**Background**
We supply toys to a large retail chain that reopens prices every year. For the next season it wants an interactive robot puppy for children from three years up: a big-headed pup that wakes when called, barks, lights its eyes, shuffles along the floor and rears on its hind legs. There is no handset. Our works is an injection moulder of small battery toys. It has no two-colour moulding and no paint line. Assembly is by hand on benches, with screwdrivers, hand presses and simple jigs.

**Goals**
- It wakes at a clap, at a touch on its tail, or when its toy bone is offered to its mouth.
- It rears about once a second and lifts its front paws at least 30 mm clear of the floor, without falling over.
- It always comes to rest on all fours.
- A second colour scheme must need no new moulds.
- Price ex works €5.80, packed, without cells, at 100,000 a year.

**Constraints**
- Height about 160 mm to the ear tips, within 5 mm. Mass at most 400 g with cells, bone not counted.
- Supply 3 V from AA cells (IEC R6, at most 14.5 mm across and 50.5 mm long). They may be reached only with a tool, and the fastener must stay on its cover.
- Used indoors on smooth, dry floors.
- A child's hand: 50 N down on the back or on top of the head, 50 N back on the nose, 30 N on the tail, 25 N sideways on a paw. A child will also press the dog down while it is up on its hind legs.
- EN 71-1 and EN 62115. After drops from 850 mm nothing may come loose that is dangerous to swallow.

## Design

**What the motion asks for**

1. **The hind feet are the base.** The trunk rocks about a hip axis above the heels while the hind soles stay flat. At the 400 g limit about 350 g rides on the hip, with its centre of mass an estimated 45 mm ahead. That is 0.35 × 9.81 × 0.045 = 0.155 N·m.

2. **One motor and one crankshaft move all four legs.** A second motor for the forelegs would allow a true walk, but it adds a motor, a bridge and a gear train, which the price doesn't allow. Two cranks of 4.5 mm throw push links to 20.5 mm arms on the hip shaft. The trunk pitches from -3 to 22.6° (2 × 4.5/20.5 rad ≈ 25°). A rod from the left crank swings both forelegs forward by about 35°.

3. **Paw lift.** The shoulder lies 63.5 mm ahead of the hip and rises 63.5 × sin 22.6° ≈ 24 mm. The folded foreleg gives about 14 mm more. With some 2 mm lost to play, about 36 mm remains.

4. **It must not tip.** When it is up, the centre of mass comes back to about 34 mm ahead of the hip, and the soles reach 47 mm ahead. As the paws lift off it is still 45 mm ahead, with only about 2 mm in hand. Cells and motor lie low in the trunk, which steadies it against jerks.

5. **Soles of two materials.** Below 0° of pitch the dog stands on paws and heels, and the paws draw it along. All-rubber soles would drag then, and all-hard soles would slide while it rears. The front of each sole is 2 mm rubber, and the heel is a hard ABS glide.

**Getting 3 V to the crank**

6. **Motor lengthwise, with a crown gear.** Laid across, a 130-size motor with its shaft is 34 mm long, and the gearbox is 20 mm wide between the cranks. A worm also turns the corner, but at about 35% efficiency it gives 0.7 × 155.5 × 0.35 = 38 mN·m. The crank needs 155 × 4.5/20.5 = 34 mN·m, so the motor would run at its rating with almost nothing in hand. A crown gear and three spur stages (3 × 3.6 × 3.6 × 4 = 155.5) at about 60% give 65 mN·m. At 9,600 rpm loaded, the crank makes 62 turns a minute.

7. **A slipping clutch at the output gear.** Stalled, the motor gives 0.7/(1 − 9,600/12,000) = 3.5 mN·m, or about 0.33 N·m at the crank. That is 33 N on a pinion tooth 3 mm wide, 1 mm high and 0.74 mm thick at its root: 33 × 1 × 6/(3 × 0.74²) ≈ 120 MPa, twice the strength of acetal. A spring presses six ridges into a ring on the crankshaft: 20 N × 4 mm × tan 49° ≈ 0.09 N·m, with 41° of flank and 8° of friction. This cuts the tooth stress to about 33 MPa.

8. **Where the clutch can't help.** On all fours the foreleg rod is within 1° of dead centre, so shaft, lever and rod carry a hand on the paw. A paw forced back ends with the lever against the cell bay. Fully reared, the hip links are at dead centre. A hand on the head can then press no further out than the toes before the dog tips. With the dog's weight that puts 54 N × 47/20.5/2 ≈ 62 N on each link, and about 19 MPa at the root of the acetal crank pin.

9. **Finding all fours.** A cam on the right crank holds a microswitch shut through 84° of the turn while the paws are down. Timing alone would drift as the cells fade. A dog that lost its supply while up would stay up: there is no mechanical brake, gear friction holds the pose, and at the top the hip links are at dead centre. So the cells feed the main board past the slide switch, which only gives a signal. After switch-off the board feeds motor and controller for another 3 s, and brakes the motor as soon as the home switch shuts. The controller pauses at the top for 1 s at most, and a whole turn at half speed takes 2 × 60/62 ≈ 1.9 s, together 2.9 s. It starts no rear on cells too weak to finish it.

**A head full of senses**

10. **Clap, tail, bone.** A microphone sits behind a port in the right cheek. The tail rocks 8° and presses a small switch through a rubber pad. A reed switch held in the back of the tongue feels magnets in the bone. A push switch in the mouth would need a gap for fingers and dirt.

11. **The bone is cemented, not screwed.** Its magnets are the worst thing to swallow in the toy. Two equal halves lap all round and are solvent-cemented.

12. **Colour by piece.** Without paint or two-colour moulding, each colour is its own moulding: mask, crest, muzzle, ears, feet. A new scheme is a change of pellets.

**Cells and wiring**

13. **Two AA cells side by side in the belly,** in a bay 54 × 29.2 mm. The ABS door hooks in at the front. Its waisted M2.5 screw stays in the door's tapped ear and runs into a steel nut. Shoulders beside the plus leaves keep a reversed cell from touching them.

14. **Two boards.** The main board on the gearbox drives the motor. The head board holds sound, controller and a step-up converter, since a motor start pulls the cells down. Six thin leads run through the fixed neck, and none enters a leg. Supply and motor plugs have 2.5 and 2 mm pitch, so they can't be swapped.

**How it is made**

- Shells, legs, tail, bone, door and gearbox: injection-moulded ABS, 1.8 mm walls in the body and 1.5 mm in head, forelegs and gearbox. Most split along the middle or a leg's seam, so that most features draw straight. The belly pan takes a slide for the knob's panel.
- Ears: moulded TPE. Eye discs: moulded PC.
- Gears: acetal and PA6, unlike at three of the four meshes, since unlike plastics wear less on each other. The two compound gears are one acetal piece used twice, which saves a mould. Cranks, hip arms, lever and bushes are acetal; links and rod are PA6.
- Cross shafts: C10C steel, cold-headed and knurled, so that plastic parts press on without keys.
- Contacts: stamped spring steel, nickel-plated. Sole and tail pads: die-cut rubber.
- Springs: coiled from 304 stainless wire.
- Bought: motor, speaker, microphone, switches, LEDs, magnets, gear pins, door nut and screws.

**Order of assembly**

1. Lay pins, motor, clutch and gears in the left gearbox half and close it with three screws.
2. Fit shafts, hip arms, cranks, rod, home switch and links in the open, with the crank pins aligned in a jig.
3. Fit knob, switch, contacts and nut to the belly pan, then the gearbox and main board.
4. Press on the forelegs in a jig that holds the crank. Add the tail and close the body shells.
5. Press on the hind legs with the soles flat.
6. Wire the right head shell on the bench, set it on the neck, plug in the neck lead and left eye, and screw on the left shell. Push in the ears.
7. Fit cells and door.

Service means changing cells. The head opens with three screws, but the pressed-on hind legs keep the body shut. I accept that at this price.

**Check against the brief**

- Clap, tail and bone: provided; trigger distances to be tested.
- Bark, lit eyes, shuffle: provided; the shuffle, about 7 mm a turn, to be tested.
- About one rear a second: met by calculation, 62 a minute.
- Paws 30 mm clear: met, about 36 mm.
- Not falling over: 13 mm inside the toes when it is up, but only about 2 mm as the paws lift off, on an estimated centre of mass and without the jerk of the lift, which takes from it. Both must be worked out from weighed pieces, and the hind feet lengthened if too little is left; then to be tested.
- Rest on all fours: provided if it runs freely, also after switch-off, where getting down takes at most 2.9 s of the 3 s that the motor is still fed. A dog held fast for all that time may stay up, so this goal is still open: the board must feed the motor until the home switch shuts, not for a fixed 3 s. Whether the motor stops within the home switch's 84°, and the limit for weak cells, are to be tested.
- Second colour scheme: met, as no piece carries two colours.
- €5.80: not costed, so not shown; it needs part prices and bench minutes. One motor, no paint, and cranks, links, bushes and bone halves used twice serve it.
- Height 160 ± 5 mm: met, about 158 mm.
- Mass 400 g: estimated at 330 to 350 g; to be weighed.
- 3 V from AA cells, tool access, captive fastener: met; the largest cells take 2 × 14.5 = 29 of 29.2 mm across and 50.5 of 54 mm along.
- 50 N on the back: the 4 mm hip shaft sees 27 N × 31.4 mm, or 135 MPa, which it carries: cold-drawn C10C yields at about 300 MPa. The pressed joints in the thighs are to be tested.
- 25 N on a paw: at the toes, 25 × 52 mm gives 106 MPa in the 5 mm shaft, about a third of that yield; the plastic leg is to be tested.
- 50 N on head and nose, 30 N on the tail: to be tested.
- Pressed down while reared: crank pins hold, at 19 of acetal's 60 MPa, and so do the links, at 62 N where moist PA6 buckles at about 85 N. The hip shaft, bent and twisted, holds at √(98² + 3 × 101²) ≈ 200 MPa. The crankshaft's 3 mm end, at 62 × 9.1/2.65 ≈ 210 MPa, and the knurled grip of the hip arms are the weak spots, to be tested; if either gives, that end must be thicker or the arms' hubs longer.
- EN 71-1, EN 62115 and drops: to be tested, the bone's cemented lap first.
- The leg openings are unsealed, so dust reaches the linkage. That suits indoor floors only.

design.py (build123d, millimetres) builds the pieces and their assembly, and ends with product, the parts list, where each made piece names the folder of its shop programs. Its other words: bodies: what moves as one, the first standing still; joins: how the copies of a body hold; joints: a tree, each at 0 in the pose drawn; flexible: thin and springy; stops: copies that meet at the end of a range; loops: pins that close a linkage; couples: gears, screws, belts and cables; followers: pushed along until they touch; springs: their two ends; cables: drawn only; order: each copy with the way it comes from, and how far; show: about six seconds of the product at work; beside: lies by the product; bends: pressed aside as the other moves; yearly: how many are made in a year; spec: the ratings, loads, sizes and flows of such a product; turn: leaves its place by turning; drives: what moves each axis; balances: it walks, flies, swims or balances. Part 1 of 4:

FILE: design.py
"""A sound-triggered toy puppy that shuffles and rears. The nose points to -X, the dog's left is -Y."""
import math
from functools import cache
from math import acos, atan2, copysign, cos, degrees, exp, hypot, pi, radians, sin, tan

from build123d import *


WALL = 1.8  # body shells
THIN = 1.5  # head, legs, feet, tail, muzzle, gearbox
RIB = 1.1
ROOT = 0.6  # the fillet where a boss, tube or rib stands on a wall; two walls meet in half their thickness
DRAFT = 0.6  # degrees, on posts, wells, ribs and flat walls
SHUT_DRAFT = 3.5  # degrees, on the edges of openings along which the mould's halves shut on each other
LEAN = 0.8  # the widest line of a half shell lies this far past its seam, which gives the rim its draft
GAP = 0.15  # between mouldings that lie side by side
CEMENT = 0.05  # bond line
PRESS = 0.04  # interference of a press fit in plastic. On the cross shafts the knurl's ridges stand 0.16 more
SHOULDER_GRIP, HIP_GRIP = 3, 6.5  # the part of a leg's seat that has no draft
SQUEEZE = 0.1  # of a soft piece in its seat, a side
PLAY = 0.2  # of a plain bearing, on the diameter

# Tapping screws: thread, head, pilot hole, boss
BIG_SCREW, SMALL_SCREW = (2.6, 4.9, 2.05, 5.4), (2.3, 4.4, 1.8, 4.8)
WELL_FLOOR, SPIGOT = 1.6, 1  # under a screw's head; how far a boss enters the well's tube

# Head. Rows of a skin: z, front x, back x, half width, egg, fullness.
HEAD_ROWS = [(38.5, -10, 0, 4, 0.1, 2), (38.5, -26, 13, 23, 0.2, 2), (49, -46, 31, 46, 0.2, 2.2), (68, -54, 37, 53, 0.2, 2.3), (91, -55, 38, 52, 0.2, 2.4),
             (115, -50, 33, 47, 0.2, 2.4), (133, -38, 21, 31, 0.2, 2.3), (137.5, -22, 8, 14, 0.1, 2.2), (137.5, -10, -2, 4, 0, 2)]
TUFTS = [((0, -48, 58), (0.8, -0.4, 0.3), 4), ((10, -50, 69), (0.65, -0.25, 0.7), 4)]  # on each cheek: tip, the way the fur lies, height
FORELOCK_AT, FORELOCK_SLOPE, FORELOCK_H = (-40, 0, 127), 42, 0.25
FORELOCK = ([(-1, -7.5), (4, -6), (8, -1), (8.5, 7.5)], [(3, 1.5)], [(2, 8)], [(-1, 5)], [(-2.5, 10.5)], [(-6, 5.5)], [(-10, 4.5), (-4, 1.5), (-1.5, -3)])  # to the left, up the forehead
NECK_LINE = [(-40, 30), (-15, 39.7), (0, 45.5), (13, 51), (23, 57.5), (30, 67), (35, 80), (39, 100)]  # where the head sits on the body, in the side view
NECK_AT, NECK_TILT, NECK_SIZE, NECK_LIP = (4, 0, 47.1), 22, (10, 18), 2  # the oval neck that the head closes round
HEAD_SCREWS, HEAD_JOINT = [(26, 105), (26.2, 79), (-27, 53)], -20  # the joint lies near the left cheek, whose bosses are then short enough to core
HEAD_PEG = (-44, 111)  # under the mask, where no driver would reach a screw
EYE_AT, EYE_TURN, EYE_RISE, EYE_D = (-30.5, -35.5, 99), 49, 7, 34
EYE_FLAT = (20.5, 38)  # the face is flat within the first radius of each eye, and round again at the second
EYE_T, EYE_CROWN, EYE_FLANGE, PUPIL_D = 1.2, 0.8, 36.6, 3
EYE_GATE = 17.7  # from the middle to a flat on the flange, which keeps the gate's stub clear of the cup
CUP_D, CUP_DEPTH, LED_D = 39, 11.5, 5
MASK_T, BEAD_R, BEAD_HIGH = 1.2, 1.5, 0.5
MASK_RIM = [(-42.5, 19.3), (-37, 18), (-29, 17), (-21, 18), (-11, 20.8), (0, 21.9), (8, 20.2), (16, 15.8), (24, 10.2), (28.6, 5), (29.9, -1.5), (28.3, -8.5), (24.5, -16.8), (16.3, -24), (4.5, -27.9),
            (-6, -26), (-13.7, -20.3), (-20.4, -11.1), (-26, -4.3), (-33.2, -0.2), (-40.5, 1.7), (-45, 2.2)]  # seen along the eye
MASK_TAB, RIVET_AT, RIVET_SIZE = [(26.5, 7.6), (36.4, 4.2), (36.4, -2.2), (26.5, -9)], (33.8, 0.9), (4.6, 0.5)  # a flat stud: diameter, height
MASK_PEGS, MASK_PEG_D = [(-28, 9), (15, -19)], 2.4
EAR_AT, EAR_BACK, EAR_OUT = (9, -41, 123), 26, 22  # the rim's middle, and how it leans
EAR_EDGE = [(2, -24), (15, -21), (26, -7), (28, 11), (23, 28), (11, 39), (1, 42), (-9, 38), (-19, 26), (-24, 12), (-21, -3), (-13, -18)]  # outward, along the ear
EAR_CUP = [(0.08, -10), (0.45, -9.9), (0.8, -6.5), (0.98, -2), (1.02, 1.5), (0.92, 3.3), (0.82, 2.6), (0.8, -0.5), (0.68, -4.1), (0.38, -6.7), (0.08, -6.8)]  # share of the edge, forward
EAR_PARTING, EAR_WIDEST = [(0.08, -8.4), (0.42, -8.3), (0.74, -5.3), (0.89, -1.2), (0.91, 1.5), (0.91, 4.5)], 0.6  # the middle of its wall, and where its rim is widest
EAR_TUFT, EAR_TUFT_H = ([(-6.5, 22.5), (-3, 19.5), (-2.7, 14.5), (-3.8, 10.5)], [(-3.8, 10.5), (0, 9.4), (4, 7.5)], [(4, 7.5), (-2, 4.6), (-9.5, 6.5), (-10.8, 14), (-6.5, 22.5)]), 1.1  # raised in its hollow
EAR_PEG, EAR_PEG_AT, EAR_PEG_END = (8, 2.8), (17, 120), -21.5  # flat peg: section, place in the side view, y where it leaves its socket
EAR_BARB = (0.6, 3.4)  # on both edges of its tip: high, long
SOCKET_AT, SOCKET_R = (5.5, -31, 114.5), 15.5  # the dome that the ear stands on
CREST_ROWS = [(102, -18, 35, 13.6, 0, 3), (116, -17.4, 34, 13.2, 0, 3), (131, -16.7, 29, 12.6, 0, 3), (141, -16, 17, 11.8, 0, 3), (145.5, -13, 3, 9, 0, 2.6), (145.5, -8, -4, 2, 0, 2)]
CREST_NOSE_ROWS = [(118, -24.7, 0, 10.6, 0, 3.5), (130, -24.2, -0.4, 10.1, 0, 3.5), (140, -23.8, -1, 9.6, 0, 3.5), (144.3, -22, -3, 8.5, 0, 3.2), (144.3, -16, -10, 2.5, 0, 2.2)]
CREST_SEAM = (0.4, 0.2)  # the line along its middle: wide, deep
CREST_RIM, CREST_RIBS, CREST_TOE = [(-40, 130), (8, 130), (40, 103.5)], (-19, -6, 2), (7, 3.8)  # its rim in the side view, x of the ribs that it stands on, their toes: from the seam, deep
CREST_END, CREST_END_TILT = (31, 0, 107.5), 17  # inside the back of the skull, where the crest ends
CREST_LAND = [(-1, -0.2), (7.3, 0.3), (8.8, 6.6), (9.7, 14.4), (-1, 14.4)]  # squares the skull's edge there, which would run out thin: from the seam, up
TONGUE_SIZE = (12, 3.2, 1.4)  # the tongues that keep crest and muzzle from pulling out: wide, out, thick
# The muzzle's rows run forward: -x, low z, high z, half width, egg, fullness.
CHIN_ROWS = [(35, 54.2, 97.8, 21.3, 0, 2.3), (44, 54.6, 97.4, 20.9, 0, 2.3), (51, 55, 97, 20.3, 0, 2.3), (55, 56.5, 94, 16, 0, 2.2), (56, 62, 86, 9, 0, 2), (56, 71, 77, 2, 0, 2)]
SNOUT_ROWS = [(46, 70.6, 96.3, 18.3, -0.2, 2.3), (53, 71, 96.1, 17.6, -0.2, 2.3), (60, 72, 95.8, 15, -0.2, 2.3), (64.5, 76, 95, 11.5, -0.1, 2.2), (66.5, 81, 93, 7, 0, 2), (66.5, 86, 89, 1.5, 0, 2)]
NOSE_ROWS = [(60, 80, 97.8, 9.2, 0.45, 2.2), (63, 80.2, 97.6, 9, 0.45, 2.2), (67, 81, 97.2, 8.6, 0.45, 2.2), (69.8, 84.5, 96, 6.3, 0.35, 2.1), (69.8, 89.5, 92.5, 1.5, 0, 2)]
MUZZLE_BACK, MUZZLE_TILT, MUZZLE_LEDGE = (-41.6, 70), 13, (16.5, 19, 76, 100.5)  # its rim at the tongues; the ledge behind it: half width and half height of its opening, their middle, its top
MUZZLE_LAND = [(19.3, 79), (19.2, 82), (18.2, 85), (16.3, 88), (13.6, 90)]  # squares the face's edge beside the muzzle, which would run out thin: y, z
NOSE_BACK, NOSE_PEG = -61.5, (90, 2.6)  # x of the nose's seat; the peg's z and diameter
NOSE_GATE = 80.5  # z of a flat under the nose, inside its seat, which keeps the gate's stub clear of the muzzle
MOUTH = [(14.5, 74), (12, 67.5), (7, 63.3), (0, 62)]  # the lower lip, from its corner
PALATE_X, PALATE_T, PALATE_PEGS = -49.5, 1.3, (13, 65.5, 2)  # the tongue's plate; y, z and diameter of its pegs
TONGUE_ROWS = [(48, 62.8, 69, 8.6, 0.2, 2.3), (51, 63, 68.8, 8.4, 0.2, 2.3), (55, 63.2, 68.4, 7.8, 0.2, 2.3), (57, 64, 67.5, 5, 0.1, 2.1), (57, 65.3, 66.3, 1, 0, 2)]
REED_AT, REED_SIZE = (-44.3, 0, 66), (2.2, 14)  # it lies along the tongue, in line with a bone that is pointed at the mouth
SPEAKER_AT, SPEAKER_SEAT, SPEAKER_D, SPEAKER_H, CLAMP_SPAN = (4.5, 85.5), 41, 28, 5, 39  # in the right cheek
GRILLE_D, GRILLE_PITCH = 2.4, 4.2
MIC_AT, MIC_SEAT, MIC_SIZE, SLEEVE_SIZE = (-16, 63), 41, (6, 2.7), (8, 4)

# Body
BODY_ROWS = [(12.5, 36, 56, 6, 0, 2.2), (12.5, 5, 84, 24, 0, 2.2), (21, -10, 96, 35, 0, 2.1), (36, -16, 100, 40, 0.05, 2), (50, -15, 95, 41, 0.05, 2),
             (68, -3, 79, 35, 0.1, 2), (79, 19, 58, 21, 0.05, 2.2), (79, 34, 44, 5, 0, 2.2)]
CHEST_LINE = [(-22, 34), (-14, 35), (-7, 39.9), (0, 41.2), (7, 39.5), (12.5, 34), (15, 26), (16, 18)]  # the shells' lower edge: over the chest and the front leg
FLANK_LINE = [(16, 18), (62, 18), (76, 25), (110, 25)]
HIP_ARCH = [(36, 8), (32.5, 24), (31, 34), (34, 45), (41, 52), (50, 54), (62, 53.5), (73, 48.5), (79.5, 38), (80.5, 24), (79, 8)]
RECESS_Y = -24  # the back of the thigh's recess
RECESS_STUD = ((54, 47), 3.4, 1.2)  # over the thigh: place, diameter, height
TAIL_AT = (91, 44)
BODY_SCREWS, BODY_JOINTS = [(41, 71.5), (80.3, 55), TAIL_AT], (-2.5, 1, 7.3)  # the first two pass through the gearbox's eyes, the last is the tail's pivot
PAN_INSET, PAN_FLOOR = 0.3, 13.5
PAN_LAND = [(16, 22.6), (20, 24.2), (26, 26), (36.5, 27.6)]  # squares the belly's rim between the legs, which would run out thin: x, half width
FOOT_RELIEF = (36, 62, 24.5)  # the belly's rim clears the hind feet: front x, back x, half width
LEG_OPENING = [(11.1, 8), (12.1, 26), (17.7, 37.5), (18.1, 42)]  # y and z of the chest panel's edge; under the chest it leans for the mould's shut-off
BAY = (22, 76, 14.6, 29.5)  # two IEC R6 (AA) cells: front x, back x, half width, roof
CELL_D, CELL_L, CELL_Y, CELL_Z = 14.3, 50.3, 7.3, 21.7
DOOR_SCREW, DOOR_EAR, DOOR_EAR_W = 83, 17, 8.6  # x of the screw, z of its seat, the ear's width
CAPTIVE_SCREW, DOOR_PITCH = (2.5, 12, 1.8, 4.5, 5, 2.1), 0.45  # M2.5: long, waist, thread's length, head, head's height
DOOR_NUT, NUT_Z, NUT_POST = (5, 2), 25.2, (8.2, 27.7)  # ISO 4032 M2.5: over its flats, thick; its post: diameter, top
DOOR_TONGUE, DOOR_LEDGE = (10, 1.25), 15.4  # wide, thick; z of the ledge that it lies on
DOOR_RIBS = (52, 4)  # beside and between the cells, so that the door cannot bow and draw its tongue off the ledge: long, high
WIRE_SHELF = (46, 62, 23.2)  # roofs the leads beside the bay, under the links: front x, back x, z
RAIL = (0.45, 1.5, 1.3, 7.7)  # that holds a contact to the bay's wall: from the wall, to, how wide, down from the roof
PLUS_SHOULDER = (2.8, 4.3, 10)  # beside a plus leaf, so that only a cell's pip reaches it and cannot flatten it: from the wall, from the cell's axis, down from the roof
CONTACT_T, CONTACT_W, LEAF_SIZE, LEAF_ROOT, LEAF_ANGLE, LEAF_R, TAG_SIZE = 0.2, 13.6, (6, 9.3), 1.4, 11.5, 1, (2.4, 4.6)
LEAF_FREE, CONTACT_BARB = 3, 0.8  # degrees that a leaf rises without its cell, which then may be 49.5 to 50.5 long
KNOB_Z, KNOB_SEAT, KNOB_SIZE, KNOB_L, KNOB_TRAVEL = 28.5, -7.6, (5.5, 5.6), 8, 2.4  # KNOB_SEAT: x of the flat behind the slot
PANEL_SIZE, PANEL_H = (20, 17, 10), 0.7  # raised round the knob: wide at its top and at its foot, high
SWITCH_X, SWITCH_SIZE = -2.1, (6.4, 12.7, 6.7)  # SS-12D10 slide switch

# Legs lean out of the side view: y of the seam at the origin, and how it moves with x and with z.
FRONT_SEAM = (-32.4, 0.17, 0.22)
PAW_ROWS = [(-2, -31.6, 8, 16.6, 0, 2.2), (4, -31.9, 8.2, 16.8, 0, 2.2), (10, -30.6, 7.5, 15.8, 0, 2.2), (14.5, -23.5, 4, 10.5, 0, 2.2), (15.5, -15, -7, 3, 0, 2)]
SHIN_AT, SHIN_TILT = (-6, 0, 10), 28
SHIN_ROWS = [(-2.5, -11.2, 11.2, 12.5), (13.8, -11.9, 10.8, 11.9), (24, -10.2, 7.8, 9.5)]  # z, front x, back x, half width
SHIN_TOP = 21.5
CUFF = (13.8, 3.6, 1.5)  # the ring round the shin: height, width, how far it stands out
SHIN_PANEL = (5.6, -1, 2.5, 0.6)  # sunk in the shin's front, up to the cuff: its lower edge, its back edge, their corner, depth
ARMPIT = ((0, -22.5, 35), (0, 0.84, 0.55))  # the slope that clears the chest
LEG_SCREWS = [(-22, 6.2), (-4, 18.5)]
TAB = [(-3, 28), (9, 24), (11.3, 41), (8.5, 43.6), (3.5, 43)]
TAB_T, SHOULDER_HUB = 3.4, (8, 9)  # the hub's diameter beside the rod, and further out
STRUT_FOOT, STRUT_Y, STRUT_WALL = (5, 29), -17, 2  # the channel behind the tab, from the hub into the shin: its lower end, its inner face
HIND_SEAM = (-56.5, 0.22, 0)
THIGH_ROWS = [(13, 37, 63, 8, 0.1, 2.4), (18, 32, 72, 10.5, 0.1, 2.4), (30, 30, 76.5, 12.3, 0.15, 2.4), (42, 31, 72, 11.8, 0.1, 2.4), (50.5, 37, 63, 9, 0.05, 2.3), (51.5, 43, 55, 4.5, 0, 2.1), (51.5, 47, 51, 1.5, 0, 2)]
CAP_H, CAP_LINE = 1.1, [(20, 45.5), (33, 43.4), (42.5, 40), (56, 12)]  # the armour over the thigh's top and back: an arc, then a straight edge
KNEE_PLATE = [(45.5, 22), (53, 23.5), (47.5, 34), (44.3, 33.3), (42.5, 27.2)]
HIP_DISC, HIP_DISC_D, HIP_DISC_Y, HIP_DISC_HEX = (63.5, 30.5), 14.5, -57, 9  # the hexagon is sunk in it
THIGH_FLOOR = 2.6  # of the inner half, which carries the foot
THIGH_SCREWS = [(39.5, 34), (59, 41)]
FOOT_AT, FOOT_TURN, FOOT_TOP, PAD_T = (46.5, -42.3), 18, 18.5, 2
HEEL_X, FOOT_RIBS = 8, (-13, -2, 8, 17)  # the sole is rubber before this line and hard behind it
FOOT_ROWS = [(0, -24.2, 24.2, 17.1, -0.05, 2.3), (6, -24, 24, 16.9, -0.05, 2.3), (13, -22.6, 23.3, 16.1, -0.05, 2.3), (19, -16, 21, 12.8, 0, 2.3), (20, -6, 8, 4, 0, 2)]
TOE_DEPTH, PAW_TOES, FOOT_TOES = 1.5, (6, 17, 7), (8, 22, 2.4)  # the creases: from the middle, how far back, how wide the outer toe takes to swell
HOOKS, HOOK_SIZE = (-3, 9), (2, 4.6, 3.4)  # x of the foot's two hooks; thick, wide, reach
TAIL_RISE, TAIL_BEND = 6, 22.5  # its angle at the root, the radius that it curls up by
TAIL_ROWS = [(0, -5, 5, 5, 0, 2), (8, -7.5, 7.5, 7, 0, 2), (20, -9.3, 9.3, 8.8, 0, 2), (32, -9.9, 9.9, 9.6, 0, 2), (38.5, -9.7, 9.7, 9.4, 0, 2), (42.5, -5, 5, 5, 0, 2), (42.5, -1, 1, 1, 0, 2)]
TAIL_PANEL = (8, 34, 1.5, 0.6)  # sunk in its upper side: from, to, edge, depth
TAIL_RIDGE = [(0.3, 13), (0.6, 22), (0.3, 31), (-1.9, 24), (-1.6, 17)]  # along each edge of the panel: out from the middle, along the tail
TAIL_DRUM, TAIL_ARM, TAIL_SWING = (11, 6), (90.1, 92.5, 29, 5), 8  # diameter, half width; front x, back x, lowest z, half width; degrees
TAIL_GUSSET, TAIL_PAD_D = (32, 39, 2.4), 3.5  # behind the arm: from and to which z, how thick; the pad that takes the switch's overtravel
BONE_AT, BONE_TURN, BONE_CLEFT = (89.3, -64.7), -18, (4.2, 2.7, 0.26)  # the cleft between its knuckles: wide, deep at the end, share of the thickness
BONE_ROWS = [(5, -7.5, 7.5, 6.8, 0, 2.1), (13.5, -7.3, 7.3, 6.6, 0, 2.1), (18.5, -14, 14, 9, 0, 2.7), (26.2, -16.2, 16.2, 10.2, 0, 2.8), (31.7, -11, 11, 5, 0, 2.6), (31.7, -1, 1, 1, 0, 2)]  # from its middle
BONE_WALL, BONE_LAP = 2, 1.5
BONE_ARROW = [(-0.9, 4.5), (0, 5.5), (0.9, 4.5), (0.9, 12.3), (2, 12.3), (0, 15), (-2, 12.3), (-0.9, 12.3)]  # raised, toward each end
BONE_PINS, BONE_MAGNETS, MAGNET_SIZE = 8, 21, (10, 5)  # from its middle

# Drive
HIP, SHOULDER = (70.5, 35.6), (7, 39)
MODULE, SHIFT, OUTPUT_CLOSER = 0.5, 0.3, 0.05  # the output gear stands closer, since the load pushes it off by the play of two bearings
PINION, CROWN, WHEEL, OUTPUT = 10, 30, 36, 40  # teeth: 3 x 3.6 x 3.6 x 4 = 155.5 to 1
MOTOR_FACE, CROWN_AT, TRAIN_ANGLES = 42, (54, 41.5), (23, 90, 182)  # from each axle to the next
MOTOR_D, MOTOR_FLATS, MOTOR_L, MOTOR_CAP, MOTOR_BOSS, MOTOR_SHAFT = 20.1, 15.1, 25, 5, (6.1, 1.6), (2, 9)  # size 130
CROWN_Y, SECOND_Y, THIRD_Y, OUTPUT_Y = 7.7, 7.2, 4, 1.5  # the right face of each gear
WHEEL_T, PINION_T, CROWN_L, OUTPUT_HUB = 2, 3.6, 11.5, (6, 4)  # the hub that centres the clutch's spring: diameter, length
OUTPUT_T, WEB_T, CROWN_TEETH = 3, 1.3, (7.1, 8.1, 1.25)  # the crown's teeth: from and to which radius, height
PINION_X, PINION_L, BACKLASH, GEAR_PLAY, GEAR_FLOAT = 44, 7, 0.05, 0.12, 0.1
AXLE_D, AXLE_L, AXLE_SEAT, AXLE_FLOORS = 2, 18, 18.6, (-7.6, -7.6, -9.6)  # ISO 2338 pins, 17.5 to 18.5 long: their seats' length and left ends
AXLE_SLOT = 0.3  # the right seats of the two lightly loaded pins are this much longer than wide, toward the third pin
CRANK_BEARING, SHOULDER_BEARING, HIP_BUSH_D, BUSH_L, BUSH_FLANGE = 5.4, 7.4, 6, 1.8, (8.2, 0.9)
CLUTCH_D, CLUTCH_T, CLUTCH_HUB, CLUTCH_TEETH, CLUTCH_RIDGE, CLUTCH_SPRING = 11, 1.7, 5.6, 6, 0.7, (7.8, 0.8)
CASE_HALF, CASE_FLOOR = 10, 31
CASE_OUTLINE = [(-4.6, 32.2), (5, 32.2), (7, 31), (77.7, 31), (77.7, 28), (85.4, 28), (85.4, 40), (82, 47.5), (76, 50), (76, 62.4), (69.5, 69.2), (46.6, 69.2), (34.4, 57.6), (33, 50.6), (22, 50.6), (5, 44.6), (-4.6, 39.8)]
MOTOR_WINDOW, WIRE_HOLE = (10.5, 23.5), (76.8, 37.6, 3)  # x of the opening over the motor's tags; x, z and diameter of the tail wires' way
EYE_RING, EYE_ROOTS = (8.6, 4.5), [(43.4, 65), (74.6, 55)]  # round a body screw: wide, thick; where it joins the gearbox
CASE_SCREWS, CASE_LUGS, LUG_T = [(-0.6, 36.3), (38, 54.6), (78.6, 43.4)], [(17.5, 13.3), (81.5, -13.3)], 1.8
LUG_Z = 31.2  # where the lugs lie on the belly pan's posts
THROW, HIP_ARM, HIP_ARM_ANGLE = 4.5, 20.5, 159  # crank; the hip arm's length and heading, on all fours
CRANK_PHASE = -45  # on all fours, from its dead centre; through twice this angle the dog stands on paws and heels, and the paws draw it about 7 along
LEVER_L, LEVER_ANGLE, LEVER_ENDS, ROD_KNEE = 16, 304, (10, 8.4), (16.8, 33.2)  # the lever's end stops on the cell bay when a paw is forced back
PIN_D, JOURNAL_D, LINK_T, LINK_W, ARM_T, ROD_W = 4.4, 5.6, 2, 4, 3, 6.5  # ARM_T: of cranks, hip arms, lever and rod
CRANK_Y, ROD_Y, ARM_Y, LINK_Y = 10.3, 13.5, 14.2, 17.4  # how far the inner face of each lies from the middle
HIP_HUB, HIP_SHAFT_D, HIP_SHAFT_L, HIP_HUB_Y = 8, 4, 60, 19.6  # HIP_HUB_Y: where the hubs of hip arm and thigh meet
SHOULDER_SHAFT_D, SHOULDER_SHAFT_L, SHOULDER_COLLAR = 5, 46, (6.8, 1.5, 6)  # the lever's stop: diameter, thickness, from the middle
CRANK_SHAFT_D, CRANK_END_D, CRANK_SHAFT_L, CRANK_COLLAR, SHAFT_POINT = 4, 3, 26.4, (8.2, 1.2, 8.3), 0.3  # the spring's seat, likewise
CAM_BASE, CAM_R, CAM_REACH, HOME_ANGLE = 7.8, 9.7, 9.8, -15  # the crank's cam, and where it meets the home switch's lever; the heading of that switch
HOME_PRESSED, HOME_STOP, HOME_SCREW = 3.5, 2, (1.7, 3.2, 1.35, 3.6)  # the lever's slope on the cam and at its stop
TACT_AT, TACT_SIZE, TACT_TRAVEL, TAIL_SPRING = (80.6, 33.5), (6, 3.5, 7), 0.25, (5, 0.35)  # 6 x 6 x 7 tactile switch: its base
BOARD_AT, BOARD_SIZE, BOARD_HOLES = (29.5, 17, 35), (30, 25, 1.2), [(5, -1.4), (-9, -1.4)]
PLUGS = {"supply": (11.2, 4.7), "motor": (3.5, 4.7), "neck": (8, 9.6), "switches": (10, -8.6)}  # on the board, from its middle: forward, up
SUPPLY_PLUG, MOTOR_PLUG = (2.5, 8.1), (2, 7.5)  # JST EH and JST PH, so that neither fits the other's socket: pitch, height when plugged in
HEAD_BOARD_SIZE, HEAD_BOARD_HOLES, HEAD_BOARD_POST = (32, 40, 1.2), [(0, -12.5), (0, 12.5)], 6  # it stands on the speaker's clamp
HEAD_PLUGS = {"neck": (9, -16.4), "cheek": (-9, -16.4), "reed": (-11, -9.6), "left eye": (-5, 16.6), "right eye": (-11.6, 16.6)}  # from its middle: back, up
SCREW_L, HOME_SCREW_L, WASHER_SCREW = 8, 10, (5, 7, 0.6)  # the washer-head screw: length, washer's diameter and thickness
WIRE_D, POWER_WIRE_D = 0.7, 1  # 30 and 24 AWG
MOTOR_TAG, SPEAKER_TAGS, MIC_PADS, TACT_LEGS, SWITCH_PINS, SWITCH_LEVER = 6.6, (8.9, 1.35), 1.1, (3.25, 2.25), 4.7, 3  # terminals of the bought parts, from their middles

# Home switch, a 13 x 6 microswitch with lever
HOME_HX = -5.4  # lever's hinge along x
HOME_HY = 5.3  # lever's hinge above the mounting holes
HOME_REACH = 10.8  # lever's length from its hinge
HOME_LIFT = 12.5  # lever's slope at rest
HOME_WIDE = 3.2  # lever width
HOME_ROLLER = 0  # roller diameter, 0 for a plain lever
HOME_RISE = 0  # roller's axis above the lever
HOME_L = 12.8  # case length
HOME_H = 6.5  # case height
HOME_T = 5.8  # case thickness
HOME_BELOW = 1.5  # mounting holes above the case's foot
HOME_PITCH = 6.5  # between the mounting holes
HOME_HOLE = 2  # mounting hole
HOME_PX = -1.5  # plunger from the middle, along x
HOME_PD = 1.6  # plunger diameter
HOME_TX = [-5.08, 0, 5.08]  # terminals along x
HOME_TERM_W = 1.2  # terminal width
HOME_TERM_L = 3.5  # terminal length
HOME_TERM_T = 0.5  # terminal thickness
HOME_EYE = 0  # hole in the terminal, 0 for none


# ---------------------------------------------------------------- shapes that the pieces are built from

def blend(rows, t):
    """The row at t (0 to 1) on the smooth curve that the rows guide: a clamped cubic B-spline."""
    n = len(rows)
    knots = [0] * 3 + [k / (n - 3) for k in range(n - 2)] + [1] * 3
    k = max(min(int(t * (n - 3)), n - 4), 0)
    near = [list(row) for row in rows[k:k + 4]]
    for level in (1, 2, 3):
        for j in range(3, level - 1, -1):
            a = (t - knots[k + j]) / (knots[k + j + 4 - level] - knots[k + j])
            near[j] = [p + (q - p) * a for p, q in zip(near[j - 1], near[j])]
    return near[3]


def form(rows, warp=None):
    """A skin round Z as a point for each (t, angle). Rows: z, front x, back x, half width, egg (wider at the back), fullness (2 is an ellipse)."""
    row = cache(lambda t: blend(rows, t))

    def point(t, angle):
        z, x0, x1, half, egg, n = row(t)
        c, s = cos(angle), sin(angle)
        out = (abs(c) ** n + abs(s) ** n) ** (-1 / n)
        p = Vector((x0 + x1) / 2 + (x1 - x0) / 2 * c * out, half * s * out * (1 + egg * c * out), z)
        return warp(p) if warp else p
    return point


def grown(point, t, angle, grow):
    """The point that lies grow outside the skin."""
    if not grow:
        return point(t, angle)
    normal = (point(t, angle + 0.02) - point(t, angle - 0.02)).cross(point(t + 0.004, angle) - point(t - 0.004, angle))
    return point(t, angle) + normal.normalized() * grow


def sculpt(point, grow=0.0, rings=20, spokes=28, start=1.6, far=0, dent=lambda p: p):
    """The solid inside a skin, lofted through rings and closed flat at both ends. far: fewer spokes on the +Y side of a skin that is split. dent: presses grooves into it."""
    angles = [start + 2 * pi * k / spokes for k in range(spokes)]
    if far:
        angles = [a for k, a in enumerate(angles) if sin(a) < 0.45 or k % far == 0]
    wires = []
    for i in range(rings + 1):
        t = i / rings - sin(2 * pi * i / rings) * (0.125 if rings < 40 else 0.03)  # closer at the ends
        ring = [dent(grown(point, t, a, grow)) for a in angles]
        if i in (0, rings):
            middle = sum(ring, Vector()) / len(ring)
            normal = sum(((p - middle).cross(q - middle) for p, q in zip(ring, ring[1:])), Vector()).normalized()
            ring = [p - normal * (p - middle).dot(normal) for p in ring]
        wires.append(Wire([Edge.make_spline(ring, periodic=True, parameters=[*angles, start + 2 * pi])]))
    return Solid.make_loft(wires)


def ease(v, v0, v1):
    """0 up to v0, 1 from v1, and smooth between."""
    s = min(max((v - v0) / (v1 - v0), 0), 1)
    return s * s * (3 - 2 * s)


def toward(degrees, length=1):
    return Vector(length * cos(radians(degrees)), length * sin(radians(degrees)))


def across(y):
    """The side view at y: sketch in (x, z); its normal points to the dog's left, -Y."""
    return Plane.XZ.offset(-y)


def outline(*runs, radius=0):
    """A flat face. One run: a polygon, its corners rounded by radius. Several: a spline through each, joined end to end by lines."""
    if len(runs) == 1:
        face = Face(Wire.make_polygon([Vector(*p) for p in runs[0]]))
        face = face.fillet_2d(radius, face.vertices()) if radius else face
    else:
        edges = []
        for run, after in zip(runs, runs[1:] + runs[:1]):
            if len(run) > 1:
                edges.append(Edge.make_spline([Vector(*p) for p in run]) if len(run) > 2 else Edge.make_line(*run))
            if run[-1] != after[0]:
                edges.append(Edge.make_line(run[-1], after[0]))
        face = Face(Wire(edges))
    return face if face.normal_at().Z > 0 else -face


def oblong(u0, u1, v0, v1, radius=0):
    return outline([(u0, v0), (u1, v0), (u1, v1), (u0, v1)], radius=radius)


def prism(face, plane, depth, draft=0.0):
    """The face, laid in the plane and drawn out along its normal (back, if depth is negative), narrowing by the draft."""
    if not draft:
        return Solid.extrude(plane * face, plane.z_dir * depth)
    box, lose = face.bounding_box(), abs(depth) * tan(radians(draft))
    if all(edge.geom_type in (GeomType.LINE, GeomType.CIRCLE) for edge in face.edges()):
        laid = plane * face
        return Solid.extrude_taper(laid if laid.normal_at().dot(plane.z_dir) * depth > 0 else -laid, plane.z_dir * depth, draft)
    fu, fv, c = 1 - 2 * lose / box.size.X, 1 - 2 * lose / box.size.Y, box.center()
    near, far = (face.outer_wire().transform_geometry(Matrix([[u, 0, 0, c.X * (1 - u)], [0, v, 0, c.Y * (1 - v)], [0, 0, 1, z], [0, 0, 0, 1]])) for u, v, z in ((1, 1, 0), (fu, fv, depth)))
    return Solid.make_loft([plane * near, plane * far], ruled=True)


def block(x0, x1, y0, y1, z0, z1):
    return Solid.make_box(abs(x1 - x0), abs(y1 - y0), abs(z1 - z0), Plane((min(x0, x1), min(y0, y1), min(z0, z1))))


def post(at, way, d, length, draft=0.0):
    """A round post or pin of diameter d at its start, narrowing by the draft."""
    plane = Plane(origin=at, z_dir=way)
    return Solid.make_cone(d / 2, d / 2 - length * tan(radians(draft)), length, plane) if draft else Solid.make_cylinder(d / 2, length, plane)


def pin(at, y0, y1, d, draft=0.0):
    """A post across the dog at (x, z), from y0 to y1."""
    return post((at[0], y0, at[1]), (0, y1 - y0, 0), d, abs(y1 - y0), draft)


def turned(points, plane=Plane.XY):
    """The (radius, height) outline turned about the plane's normal."""
    return plane * Solid.revolve(Plane.XZ * outline(points), 360, Axis.Z)


def beyond(plane, size=400):
    """All that lies on the side that the plane's normal points to."""
    return prism(oblong(-size / 2, size / 2, -size / 2, size / 2), plane, size / 2)


def flipped(shape):
    return shape.mirror(Plane.XZ)


def less_rounded(room, rib, radius=ROOT, shortest=0):
    """The room less a rib, boss or wall that meets its skin in a fillet, along all edges over the shortest."""
    rest = (room - rib).solids().sort_by(SortBy.VOLUME)[-1]
    return rest.fillet(radius, [edge for edge in new_edges(room, rib, combined=rest) if edge.length > shortest])


def skin_offset(points, gap):
    """The points of a line, moved by gap to its left."""
    ways = [(Vector(*b) - Vector(*a)).normalized() for a, b in zip([points[0], *points], [*points[1:], points[-1]])]
    return [(p[0] - gap * w.Y, p[1] + gap * w.X) for p, w in zip(points, ways)]


def stadium(a, b, d):
    """The face between two circles of diameter d."""
    a, b = Vector(*a), Vector(*b)
    along = (b - a).normalized() * d / 2
    side = Vector(-along.Y, along.X)
    return Face(Wire([Edge.make_line(a - side, b - side), Edge.make_three_point_arc(b - side, b + along, b + side), Edge.make_line(b + side, a + side), Edge.make_three_point_arc(a + side, a - along, a - side)]))


def oval(u, v):
    return Face(Wire([Edge.make_ellipse(u, v)]))


def hexagon(flats):
    return outline([toward(60 * k, flats / 2 / cos(pi / 6)) for k in range(6)])


def tapered(length, d0, d1):
    """The face between a circle of diameter d0 at the origin and one of d1 at length along X."""
    side = degrees(acos((d0 - d1) / 2 / length))
    a, b = ([Vector(x, 0) + toward(turn, d / 2) for turn in turns] for x, d, turns in ((0, d0, (side, 180, -side)), (length, d1, (-side, 0, side))))
    return Face(Wire([Edge.make_three_point_arc(*a), Edge.make_line(a[2], b[0]), Edge.make_three_point_arc(*b), Edge.make_line(b[2], a[0])]))


def knurl_seat(at, y0, y1, d, grip):
    """The hole that a knurled end of diameter d is pressed into. Its mouth, at y0, is drafted and has a lead-in; the last grip of it is straight."""
    mouth_at, way, drafted = (at[0], y0, at[1]), (0, y1 - y0, 0), abs(y1 - y0) - grip
    return [pin(at, y0, y1, d - PRESS), post(mouth_at, way, d - PRESS + 2 * drafted * tan(radians(DRAFT)), drafted, DRAFT), post(mouth_at, way, d + 0.6, 0.5, 45)]


# A screw that lies across the dog: its boss ends at y = joint, and its head lies toward way (1 or -1).

def boss(at, joint, way, screw):
    return pin(at, joint, joint - 70 * way, screw[3], -DRAFT)


def pilot(at, joint, way, screw, depth):
    return [pin(at, joint, joint - depth * way, screw[2] + 0.06, DRAFT), post((at[0], joint, at[1]), (0, -way, 0), screw[2] + 0.6, 0.4, 45)]


def boss_core(at, joint, screw):
    """The pilot of a boss that is cored right down to its wall."""
    return pin(at, joint + 1, joint - 60, screw[2] + 0.08, DRAFT)


def well_tube(at, joint, way, screw):
    return pin(at, joint - SPIGOT * way, joint + 70 * way, screw[1] + 3.2, -DRAFT)


def well(at, joint, way, screw):
    return [pin(at, joint + WELL_FLOOR * way, joint + 70 * way, screw[1] + 0.6, -DRAFT), pin(at, joint - way, joint + 3 * way, screw[0] + 0.2), pin(at, joint, joint - 2 * way, screw[3] + GAP)]


# ---------------------------------------------------------------- places that follow from the sizes

CUT, KEEP = Mode.SUBTRACT, Mode.INTERSECT
UP, DOWN = (Align.CENTER, Align.CENTER, Align.MIN), (Align.CENTER, Align.CENTER, Align.MAX)
SLOPE = tan(radians(DRAFT))
EYE_WAY = Vector(-cos(radians(EYE_TURN)) * cos(radians(EYE_RISE)), -sin(radians(EYE_TURN)) * cos(radians(EYE_RISE)), sin(radians(EYE_RISE)))
EYE = Plane(EYE_AT, (sin(radians(EYE_TURN)), -cos(radians(EYE_TURN)), 0), EYE_WAY)
EAR_WAY = Vector(-cos(radians(EAR_BACK)), 0, sin(radians(EAR_BACK)))
EAR = Plane(EAR_AT, Vector(0, -1, 0).rotate(Axis((0, 0, 0), EAR_WAY), -EAR_OUT), EAR_WAY)  # x outward, y along the ear, z forward
NECK = Plane(NECK_AT, (cos(radians(NECK_TILT)), 0, sin(radians(NECK_TILT))), (-sin(radians(NECK_TILT)), 0, cos(radians(NECK_TILT))))
FOOT = Pos(*FOOT_AT) * Rot(0, 0, FOOT_TURN)


def step(at, angle, length):
    return at[0] + length * cos(radians(angle)), at[1] + length * sin(radians(angle))


def heading(a, b):
    return degrees(atan2(b[1] - a[1], b[0] - a[0]))


def apart(a, b):
    return hypot(b[0] - a[0], b[1] - a[1])


def meshed(at, teeth, other, other_teeth, other_turn):
    """The turn at which a gear's teeth stand in the gaps of the other's."""
    return heading(at, other) - (0.5 - (heading(other, at) - other_turn) * other_teeth / 360) % 1 * 360 / teeth


def rocking(pivot, rocker_pin):
    """The two ends of the swing that the crank gives a pin about its pivot, in degrees from where it stands on all fours."""
    arm, span, link = apart(pivot, rocker_pin), apart(pivot, CRANK_AT), apart(rocker_pin, CRANK_PIN)
    corner = lambda far: degrees(acos((span ** 2 + arm ** 2 - far ** 2) / (2 * span * arm)))
    return [round(corner(link + s * THROW) - corner(apart(rocker_pin, CRANK_AT)) + s * 0.05, 1) for s in (-1, 1)]


SECOND_AT = step(CROWN_AT, TRAIN_ANGLES[0], MODULE * (PINION + WHEEL) / 2)
THIRD_AT = step(SECOND_AT, TRAIN_ANGLES[1], MODULE * (PINION + WHEEL) / 2)
CRANK_AT = step(THIRD_AT, TRAIN_ANGLES[2], MODULE * (PINION + OUTPUT) / 2 - OUTPUT_CLOSER)
ARM_PIN = step(HIP, HIP_ARM_ANGLE, HIP_ARM)
CRANK_TURN = heading(ARM_PIN, CRANK_AT) + CRANK_PHASE
CRANK_PIN = step(CRANK_AT, CRANK_TURN, THROW)
LINK_L = apart(CRANK_PIN, ARM_PIN)
LEVER_PIN = step(SHOULDER, LEVER_ANGLE, LEVER_L)
PITCH, SWING = rocking(HIP, ARM_PIN), rocking(SHOULDER, LEVER_PIN)  # of the trunk and of the forelegs
THIRD_TURN = meshed(THIRD_AT, PINION, CRANK_AT, OUTPUT, CRANK_TURN)
SECOND_TURN = meshed(SECOND_AT, PINION, THIRD_AT, WHEEL, THIRD_TURN)
CROWN_TURN = meshed(CROWN_AT, PINION, SECOND_AT, WHEEL, SECOND_TURN)
MOTOR_TURN = ((180 - CROWN_TURN) * CROWN / 360 + 0.5) % 1 * 360 / PINION
CASE_IN = CASE_HALF - THIN
FLANGE_Y = CASE_HALF + BUSH_FLANGE[1]  # the outer face of a hip bush
CLUTCH_Y = OUTPUT_Y - OUTPUT_T + WEB_T  # the face of the output gear's web
CLUTCH_SPRING_L = CRANK_COLLAR[2] - CRANK_COLLAR[1] + OUTPUT_Y - OUTPUT_T
LEG_HUB_Y = CRANK_Y + ARM_T  # the face of a foreleg's hub
HOME_PIVOT = step(step(CRANK_AT, HOME_ANGLE, CAM_R + 0.15), HOME_ANGLE + 90, CAM_REACH)
HOME_TURN = HOME_ANGLE - 90 + HOME_PRESSED
HOME_AT = step(step(HOME_PIVOT, HOME_TURN, -HOME_HX), HOME_TURN + 90, HOME_HY)
HOME_PEG, HOME_SCREW_AT = (step(HOME_AT, HOME_TURN, s * HOME_PITCH / 2) for s in (1, -1))
TACT_WALL = CASE_OUTLINE[5][0]
TAIL_SPRING_L = TAIL_ARM[0] - TACT_WALL


# ---------------------------------------------------------------- skins

def leaning(p):
    return Vector(p.X, p.Y + LEAN, p.Z)


def face_shape(p):
    """Flattens the head round the eye and raises the tufts on the cheek."""
    p = leaning(p)
    off = p - EYE.origin
    high = off.dot(EYE_WAY) + MASK_T
    reach = (off - EYE_WAY * off.dot(EYE_WAY)).length
    p -= EYE_WAY * (high * (1 - ease(reach, *EYE_FLAT)) * ease(high, -40, -20))
    lift = 0
    for tip, way, height in TUFTS:
        off, way = p - Vector(tip), Vector(way).normalized()
        along = off.dot(way)
        lift += height * exp(-(along / (4.5 if along > 0 else 10)) ** 2 - (off - way * along).length ** 2 / 26)
    return p + Vector(0.05, -1, -0.15) * lift


HEAD_SKIN = form(HEAD_ROWS, face_shape)


@cache
def head(grow=0.0):
    return sculpt(HEAD_SKIN, grow, 42, 76, far=4)


@cache
def body(grow=0.0, lean=True):
    return sculpt(form(BODY_ROWS, leaning if lean else lambda p: Vector(p.X, p.Y * (1 - LEAN / 40), p.Z)), grow, 20, 28)


def over_neck(gap, opens):
    """What lies gap above the neck line on the left side; outward it rises (opens = 1) or falls (-1) by the draft."""
    line = skin_offset(NECK_LINE, gap)
    face = across(2) * outline(line, [(line[-1][0], 170)], [(-90, 170)], [(-90, line[0][1])])
    return Solid.extrude(face, Vector(-1.3 * SLOPE * opens, -1, 1.3 * SLOPE * opens) * 90)


def neck_oval(grow, z0, z1):
    return prism(oval(NECK_SIZE[0] + grow, NECK_SIZE[1] + grow), NECK.offset(z0), z1 - z0)


def neck_lip():
    """The flange over the head's floor; it thins outward by the draft."""
    low, thin = THIN + 0.8, 25 * SLOPE
    wedge = outline([(0, low), (25, low + thin), (25, low + WALL - thin), (0, low + WALL)])
    return neck_oval(NECK_LIP, low - 1, low + 3) & prism(wedge, Plane(NECK.origin + NECK.x_dir * 20, (0, -1, 0), -NECK.x_dir), 40)


def socket(grow):
    return Pos(SOCKET_AT) * Rot(0, 100, 0) * Solid.make_sphere(SOCKET_R + grow)


@cache
def head_form(depth):
    """The left half of the head, depth under its surface."""
    return head(-depth).fuse(socket(-depth)) & over_neck(GAP + depth, 1)


def hip_recess(depth):
    arch = skin_offset(HIP_ARCH, depth)
    recess = prism(outline(arch, [arch[-1], arch[0]]), across(RECESS_Y + depth), 30, -3)
    return recess.fillet(WALL / 2 + depth, recess.faces().sort_by(Axis.Y)[-1].edges().sort_by(SortBy.LENGTH)[-1:])


@cache
def body_form(depth):
    """The body, its left side cut for neck and thigh, depth under its surface."""
    return body(-depth) - over_neck(-depth, -1) - hip_recess(depth)


@cache
def body_room():
    """The inside of the left shell, rounded where the walls of neck and recess meet the skin."""
    half = body(-WALL) & beyond(across(0.5))
    room = half - over_neck(-WALL, -1)
    room = room.fillet(WALL / 2, [edge for edge in new_edges(half, over_neck(-WALL, -1), combined=room) if edge.center().Y < 0])
    return less_rounded(room, hip_recess(WALL), WALL / 2)


def under_seam(gap=0.0, draft=True):
    """What lies under the shells' lower edge."""
    chest, flank = [(x, z + gap) for x, z in CHEST_LINE], [(x, z + gap) for x, z in FLANK_LINE]
    face = outline(chest, *zip(flank, flank[1:]), [(140, flank[-1][1]), (140, -30)], [(-60, -30), (-60, chest[0][1])])
    return Solid.extrude(across(2) * face, Vector(0, -1, -SLOPE) * 90) if draft else prism(face, across(90), 180)


def forward(p):
    return Vector(-p.Z, p.Y, p.X)


def jowls(p):
    """The snout's cleft, from the nose down to the lip."""
    p = forward(p)
    return p + Vector(0.7, 0, 0.7) * (1.6 * exp(-(p.Y / 2) ** 2) * (1 - ease(p.Z, 79, 85)) * ease(-p.X, 48, 56))


@cache
def chin(grow=0.0):
    return sculpt(form(CHIN_ROWS, forward), grow, 16, 28)


@cache
def snout(grow=0.0):
    return sculpt(form(SNOUT_ROWS, jowls), grow, 14, 56)


def nose(grow=0.0):
    return sculpt(form(NOSE_ROWS, forward), grow, 12, 24)


def frontal(x):
    """The front view at x: sketch in (y, z); its normal points back, +X."""
    return Plane.YZ.offset(x)


def nose_seat(grow):
    """The room that the nose cap takes, from its seat forward."""
    rim = [grown(form(NOSE_ROWS), 0.02, 2 * pi * k / 24, grow) for k in range(24)]
    return prism(Face(Wire([Edge.make_spline([Vector(p.Y, p.X) for p in rim], periodic=True)])), frontal(NOSE_BACK + grow - GAP), -12, -DRAFT)

def mouth(grow=0.0, top=MOUTH[0][1]):
    lip = skin_offset([*MOUTH, *[(-y, z) for y, z in MOUTH[-2::-1]]], grow)
    return outline(lip, [(lip[-1][0], top + 1)], [(lip[0][0], top + 1)])


@cache
def muzzle_form(depth):
    """Chin and snout, depth under their surface, with the open mouth between them."""
    jaw = chin(-depth) - prism(mouth(depth), frontal(PALATE_X + (0.5 if depth == 0 else 0)), -10, -DRAFT)
    return jaw.fuse(snout(-depth)) - nose_seat(depth + GAP)


@cache
def crest_form(grow):
    return sculpt(form(CREST_ROWS), grow, 16, 40).fuse(sculpt(form(CREST_NOSE_ROWS), grow, 16, 36))


def ear_skin(t, angle, cup=EAR_CUP):
    share, depth = blend(cup, t)
    n, s = len(EAR_EDGE), angle / (2 * pi) % 1 * len(EAR_EDGE)
    k, f = int(s), s % 1
    weights = (1 - f) ** 3, 3 * f ** 3 - 6 * f * f + 4, -3 * f ** 3 + 3 * f * f + 3 * f + 1, f ** 3
    u, v = (sum(w * EAR_EDGE[(k + j - 1) % n][i] for j, w in enumerate(weights)) / 6 for i in (0, 1))
    return Vector(1 + (u - 1) * share, -1 + (v + 1) * share, depth)


def ear_peg(grow, y0, y1, barb=0.0):
    """The ear's flat peg, which narrows toward its tip by the draft; a barb is that much wider at y1, and narrower at y0."""
    def section(y, wider):
        u, v = (size / 2 + grow + (EAR_PEG_END - y) * SLOPE for size in EAR_PEG)
        return (across(y) * (Pos(*EAR_PEG_AT) * Rot(0, 0, 90 - EAR_BACK) * oblong(-u - wider, u + wider, -v, v, v - 0.2))).outer_wire()
    return Solid.make_loft([section(y0, -barb), section(y1, barb)], ruled=True)


def ear_socket():
    return ear_peg(0, EAR_PEG_END + 2, -60)


def seam_y(seam, at):
    return seam[0] + seam[1] * at[0] + seam[2] * at[1]


def sheared(seam, p):
    return Vector(p.X, p.Y + seam_y(seam, (p.X, p.Z)), p.Z)


def seam_plane(seam, side):
    """The plane of a leg's seam, facing outward (side = -1) or inward (1)."""
    return Plane((0, seam[0], 0), (1, seam[1], 0), Vector(-seam[1], 1, -seam[2]) * side)


def over_floor(seam, z, side):
    """What lies above a leg's floor at z, which rises from the seam by the draft."""
    return beyond(Plane((0, seam_y(seam, (0, z)), z), (1, seam[1], 0), (SLOPE * seam[1] * side, -SLOPE * side, 1)))


def toes(p, front, spread, reach, swell, crease=0.4):
    """Three round toes, with a crease between them."""
    off = abs(p.Y) - spread
    dip = TOE_DEPTH * exp((crease - hypot(off, crease)) / (swell if off > 0 else 1.8)) * (1 - ease(p.X, front + reach / 2, front + reach))
    return p + Vector(dip, 0, -0.5 * dip * ease(p.Z, 6, 15))


def toed(rows, depth, grooves, warp=lambda p: p):
    """A foot's skin with its toes, or the room depth under it, which has their creases rounded off."""
    if depth:
        return sculpt(form(rows), -depth - 0.1, 16, 44, 1.3, dent=lambda p: warp(toes(p, rows[0][1] + depth, *grooves, 1.5)))
    return sculpt(form(rows), 0, 16, 120, 1, dent=lambda p: warp(toes(p, rows[0][1], *grooves)))


def on_shin(p):
    return sheared(FRONT_SEAM, p.rotate(Axis.Y, SHIN_TILT) + Vector(SHIN_AT))


def shin(levels):
    """An oval post through levels: height, how far it stands out."""
    wires = []
    for z, out in levels:
        low, high = SHIN_ROWS[:2] if z < SHIN_ROWS[1][0] else SHIN_ROWS[1:]
        _, x0, x1, half = (a + (b - a) * (z - low[0]) / (high[0] - low[0]) for a, b in zip(low, high))
        ring = form([(z, x0 - out, x1 + out, half + out, 0, 2.2)] * 4, on_shin)
        halves = [[a + pi * k / 8 for k in range(9)] for a in (1.6, 1.6 + pi)]
        wires.append(Wire([Edge.make_spline([ring(0, a) for a in half], [(ring(0, a + 0.01) - ring(0, a - 0.01)) * 50 for a in half[::8]], parameters=half, scale=False) for half in halves]))
    return Solid.make_loft(wires, ruled=True)


@cache
def front_leg(depth):
    """The left front leg, depth under its surface."""
    paw = toed(PAW_ROWS, depth, PAW_TOES, lambda p: sheared(FRONT_SEAM, p))
    (low, *_), (middle, wide, out), (high, *_) = SHIN_ROWS[0], CUFF, SHIN_ROWS[2]
    if depth:
        leg = paw.fuse(shin([(z, -depth) for z in (low, middle, high)]))
    else:
        ankle, back, corner, sunk = SHIN_PANEL
        ring = [(middle + a * wide / 2, b * out) for a, b in ((-1.05, 0), (-0.95, 0.65), (-0.6, 1), (0.6, 1), (0.95, 0.65), (1.05, 0))]
        panel = prism(Pos(SHIN_AT[0], SHIN_AT[2]) * Rot(0, 0, -SHIN_TILT) * oblong(-30, back, ankle, 30, corner), across(0), 60)
        leg = paw.fuse((shin([(low, sunk), (middle - 0.5, sunk)]) - panel).fuse(shin([(ankle - 1, 0), *ring, (high, 0)])))
    return leg - beyond(Plane(ARMPIT[0], z_dir=ARMPIT[1]).offset(-depth))


def leg_half(depth, side):
    """The left front leg between its floor and its top, as the outer (side = -1) or inner half has them."""
    up = Vector(0, 0, 1).rotate(Axis.Y, SHIN_TILT) + seam_plane(FRONT_SEAM, side).z_dir * (1.5 * SLOPE)
    return (front_leg(depth) & over_floor(FRONT_SEAM, depth, side)) - beyond(Plane(on_shin(Vector(0, 0, SHIN_TOP - depth)), z_dir=up))


@cache
def thigh(grow=0.0):
    return sculpt(form(THIGH_ROWS, lambda p: sheared(HIND_SEAM, p)), grow, 16, 28)


@cache
def foot_form(depth):
    return toed(FOOT_ROWS, depth, FOOT_TOES) & block(-40, 40, -40, 40, -5, FOOT_TOP - depth)


def curled(p):
    """Bends the tail's length, z, into an arc that rises from the rump."""
    turn, r = radians(TAIL_RISE) + p.Z / TAIL_BEND, TAIL_BEND + p.X
    return Vector(TAIL_AT[0] - TAIL_BEND * sin(radians(TAIL_RISE)) + r * sin(turn), -p.Y, TAIL_AT[1] + TAIL_BEND * cos(radians(TAIL_RISE)) - r * cos(turn))


@cache
def tail(grow=0.0):
    return sculpt(form(TAIL_ROWS, lambda p: curled(Vector(p.X, -p.Y - 0.15, p.Z))), grow, 20, 20)


def knuckles(p):
    wide, deep, share = BONE_CLEFT
    dip = exp(-(p.X / wide) ** 2)
    return Vector(p.X, p.Y * (1 - share * dip * ease(abs(p.Z), 13, 24)), p.Z - copysign(deep, p.Z) * dip * ease(abs(p.Z), 18, 31))


BONE_SKIN = form([(-z, *rest) for z, *rest in BONE_ROWS[::-1]] + BONE_ROWS)


@cache
def bone_form(depth):
    return sculpt(BONE_SKIN, -depth, 38, 40, dent=knuckles)


# ---------------------------------------------------------------- head

def tongue_of(plane, inner):
    """A flat tongue with bevelled edges that stands out to the left, lying on the plane."""
    wide, out, thick = TONGUE_SIZE
    section = outline([(-wide / 2, 0), (wide / 2, 0), (wide / 2 - thick / 2, thick), (thick / 2 - wide / 2, thick)])
    return prism(section, Plane(plane.origin + Vector(0, 1 - inner, 0), plane.x_dir, (0, -1, 0)), out + 1)


CREST_TONGUE = (Plane((sum(CREST_RIBS[1:]) / 2, 0, CREST_RIM[0][1]), (1, 0, 0), (0, 0, 1)), CREST_ROWS[2][3])
CREST_BACK = Plane(CREST_END, (0, 1, 0), (cos(radians(CREST_END_TILT)), 0, sin(radians(CREST_END_TILT))))
MUZZLE = Plane((MUZZLE_BACK[0], 0, MUZZLE_BACK[1]), (-sin(radians(MUZZLE_TILT)), 0, cos(radians(MUZZLE_TILT))), (-cos(radians(MUZZLE_TILT)), 0, -sin(radians(MUZZLE_TILT))))  # x up, z forward
MUZZLE_TONGUE = (MUZZLE, CHIN_ROWS[1][3] - 1.1)


def tongue_notch(plane, inner):
    wide, out, thick = TONGUE_SIZE
    return prism(oblong(-wide, wide, -GAP, thick + GAP), Plane(plane.origin, plane.x_dir, (0, -1, 0)), inner + out + 0.4)


def over_rim(gap=0.0):
    """What lies above the crest's rim, lowered by gap."""
    rim = [(x, z - gap) for x, z in CREST_RIM]
    return prism(outline([*rim, (rim[-1][0], 160), (rim[0][0], 160)]), across(30), 60)


def crest_ribs():
    """Gussets under the skull, whose toes carry the crest's rim; the last stands square to its sloping end."""
    (start, toe), (_, bend, end) = CREST_TOE, CREST_RIM
    places = [Pos(x, bend[1]) for x in CREST_RIBS] + [Pos(*step(bend, heading(bend, end), 21)) * Rot(0, 0, heading(bend, end))]
    return [prism(place * oblong(-0.45, 0.45, -toe, 16), across(-start), 36, -0.5) - tongue_notch(*CREST_TONGUE) for place in places]


def muzzle_seat():
    """The ledge that the muzzle's rim bears on all round, and the notched ribs that tie it to the face."""
    wide, high, middle, top = MUZZLE_LEDGE
    side = Plane(MUZZLE.origin, MUZZLE.x_dir, (0, -1, 0))
    top, face = top - MUZZLE_BACK[1], -2 * GAP  # at the seam; the draft brings it up to the rim's sides
    ledge = prism(outline([(-30, face), (top, face), (top, 12), (top + RIB, 12), (top + RIB, face - RIB), (-30, face - RIB)]), side, 32, -DRAFT)
    ledge -= prism(Pos(0, middle) * oval(wide, high), frontal(-30), -25)
    ribs = [prism(oblong(u - 0.5, u + 0.5, -RIB, 12), side.offset(wide + 2), 12, -DRAFT) - tongue_notch(*MUZZLE_TONGUE) for u in (-TONGUE_SIZE[0] / 3, TONGUE_SIZE[0] / 3)]
    return [ledge, *ribs]


def eye_window():
    """The opening that the reflector cup goes through, drawn along Y."""
    rim = [EYE.from_local_coords(((CUP_D / 2 + 2) * cos(2 * pi * k / 16), (CUP_D / 2 + 0.5) * sin(2 * pi * k / 16), -MASK_T - WALL / 2)) for k in range(16)]
    return prism(Face(Wire([Edge.make_spline([Vector(p.X, p.Z) for p in rim], periodic=True)])), across(-18.3), 45, -DRAFT)


@cache
def on_head(u, v, grow=0.0):
    """Where the line along the eye through (u, v) meets the head."""
    line = Axis(EYE.from_local_coords((u, v, 20)), -EYE_WAY)
    return min((p for p, _ in head(grow).faces().sort_by(SortBy.AREA)[-1].find_intersection_points(line)), key=lambda p: (p - line.position).length)


def forelock(side):
    plane = Plane(FORELOCK_AT, (0, -1, 0), (-cos(radians(FORELOCK_SLOPE)), 0, sin(radians(FORELOCK_SLOPE))))
    return prism(outline(*[[(side * u, v) for u, v in run] for run in FORELOCK]), plane.offset(-6), 12) & head(FORELOCK_H)


def crest_land():
    return prism(outline([(-y, up) for y, up in CREST_LAND], radius=0.6), CREST_BACK, 4)


def muzzle_land():
    edge = [(-y, z) for y, z in MUZZLE_LAND]
    return prism(outline(edge, [(edge[-1][0], edge[0][1])]), frontal(-49), -7)


def head_notches():
    """The room of crest, muzzle and neck at the seam."""
    return [crest_form(GAP) & over_rim(GAP), *[part(GAP) & beyond(MUZZLE.offset(-CEMENT)) for part in (chin, snout)], neck_oval(GAP, -4, WALL + 3)]


def peg_slots():
    """They take the mask's pegs, which enter along the eye."""
    ends = [(on_head(u, v) + EYE_WAY * 0.8, on_head(u, v) - EYE_WAY * 3.6) for u, v in MASK_PEGS]
    return [prism(stadium((a.X, a.Z), (b.X, b.Z), MASK_PEG_D + 0.3), across(b.Y + 1.5), 20, -DRAFT) for a, b in ends]


def head_room(ledge):
    """The inside of the left shell, rounded where the muzzle's ledge meets the face, and in the ledge's own corner."""
    room = head_form(THIN).fuse(beyond(across(0).reverse()))
    rest = (room - ledge).solid()
    corner = rest.edges().sort_by_distance(MUZZLE.origin + MUZZLE.x_dir * (MUZZLE_LEDGE[3] - MUZZLE_BACK[1]) - Vector(0, 8, 0))[0]
    return rest.fillet(THIN / 2, [*new_edges(room, ledge, combined=rest), corner])


def head_shell(side, posts, holes, seats=()):
    """A head shell, built on the left (side = -1 is mirrored afterwards), with the posts and seats that stand inside it and the holes through it."""
    ledge, *ties = muzzle_seat()
    ribs = [*crest_ribs(), *ties, *seats, ear_peg(RIB + 0.2, EAR_PEG_END, -45)]
    room = head_room(ledge)
    for standing in posts:
        room = less_rounded(room, standing, shortest=14)
    with BuildPart() as shell:
        add(head_form(0))
        add(forelock(side))
        add(room.cut(*ribs), mode=CUT)
        add([*head_notches(), crest_land(), muzzle_land(), eye_window(), ear_socket(), *peg_slots()], mode=CUT)
        add(holes, mode=CUT)
    return shell.part


def make_head_left():
    bosses = [boss(at, HEAD_JOINT, 1, BIG_SCREW) - boss_core(at, HEAD_JOINT, BIG_SCREW) for at in HEAD_SCREWS]
    bosses.append(pin(HEAD_PEG, 0, -40, 4.2, -DRAFT) - pin(HEAD_PEG, 1, -41, 2.15, DRAFT))
    return head_shell(1, bosses, [pilot(at, HEAD_JOINT, 1, BIG_SCREW, 1)[1] for at in HEAD_SCREWS])


CLAMP_Y = SPEAKER_SEAT - SPEAKER_H - 0.3
CLAMP_SCREWS = [(SPEAKER_AT[0], SPEAKER_AT[1] + s * CLAMP_SPAN / 2) for s in (-1, 1)]
GRILLE = [(SPEAKER_AT[0] + 3.5 + GRILLE_PITCH * (i + j / 2), SPEAKER_AT[1] + GRILLE_PITCH * j * cos(pi / 6)) for i in range(-2, 3) for j in range(-2, 3) if abs(i + j) < 3]
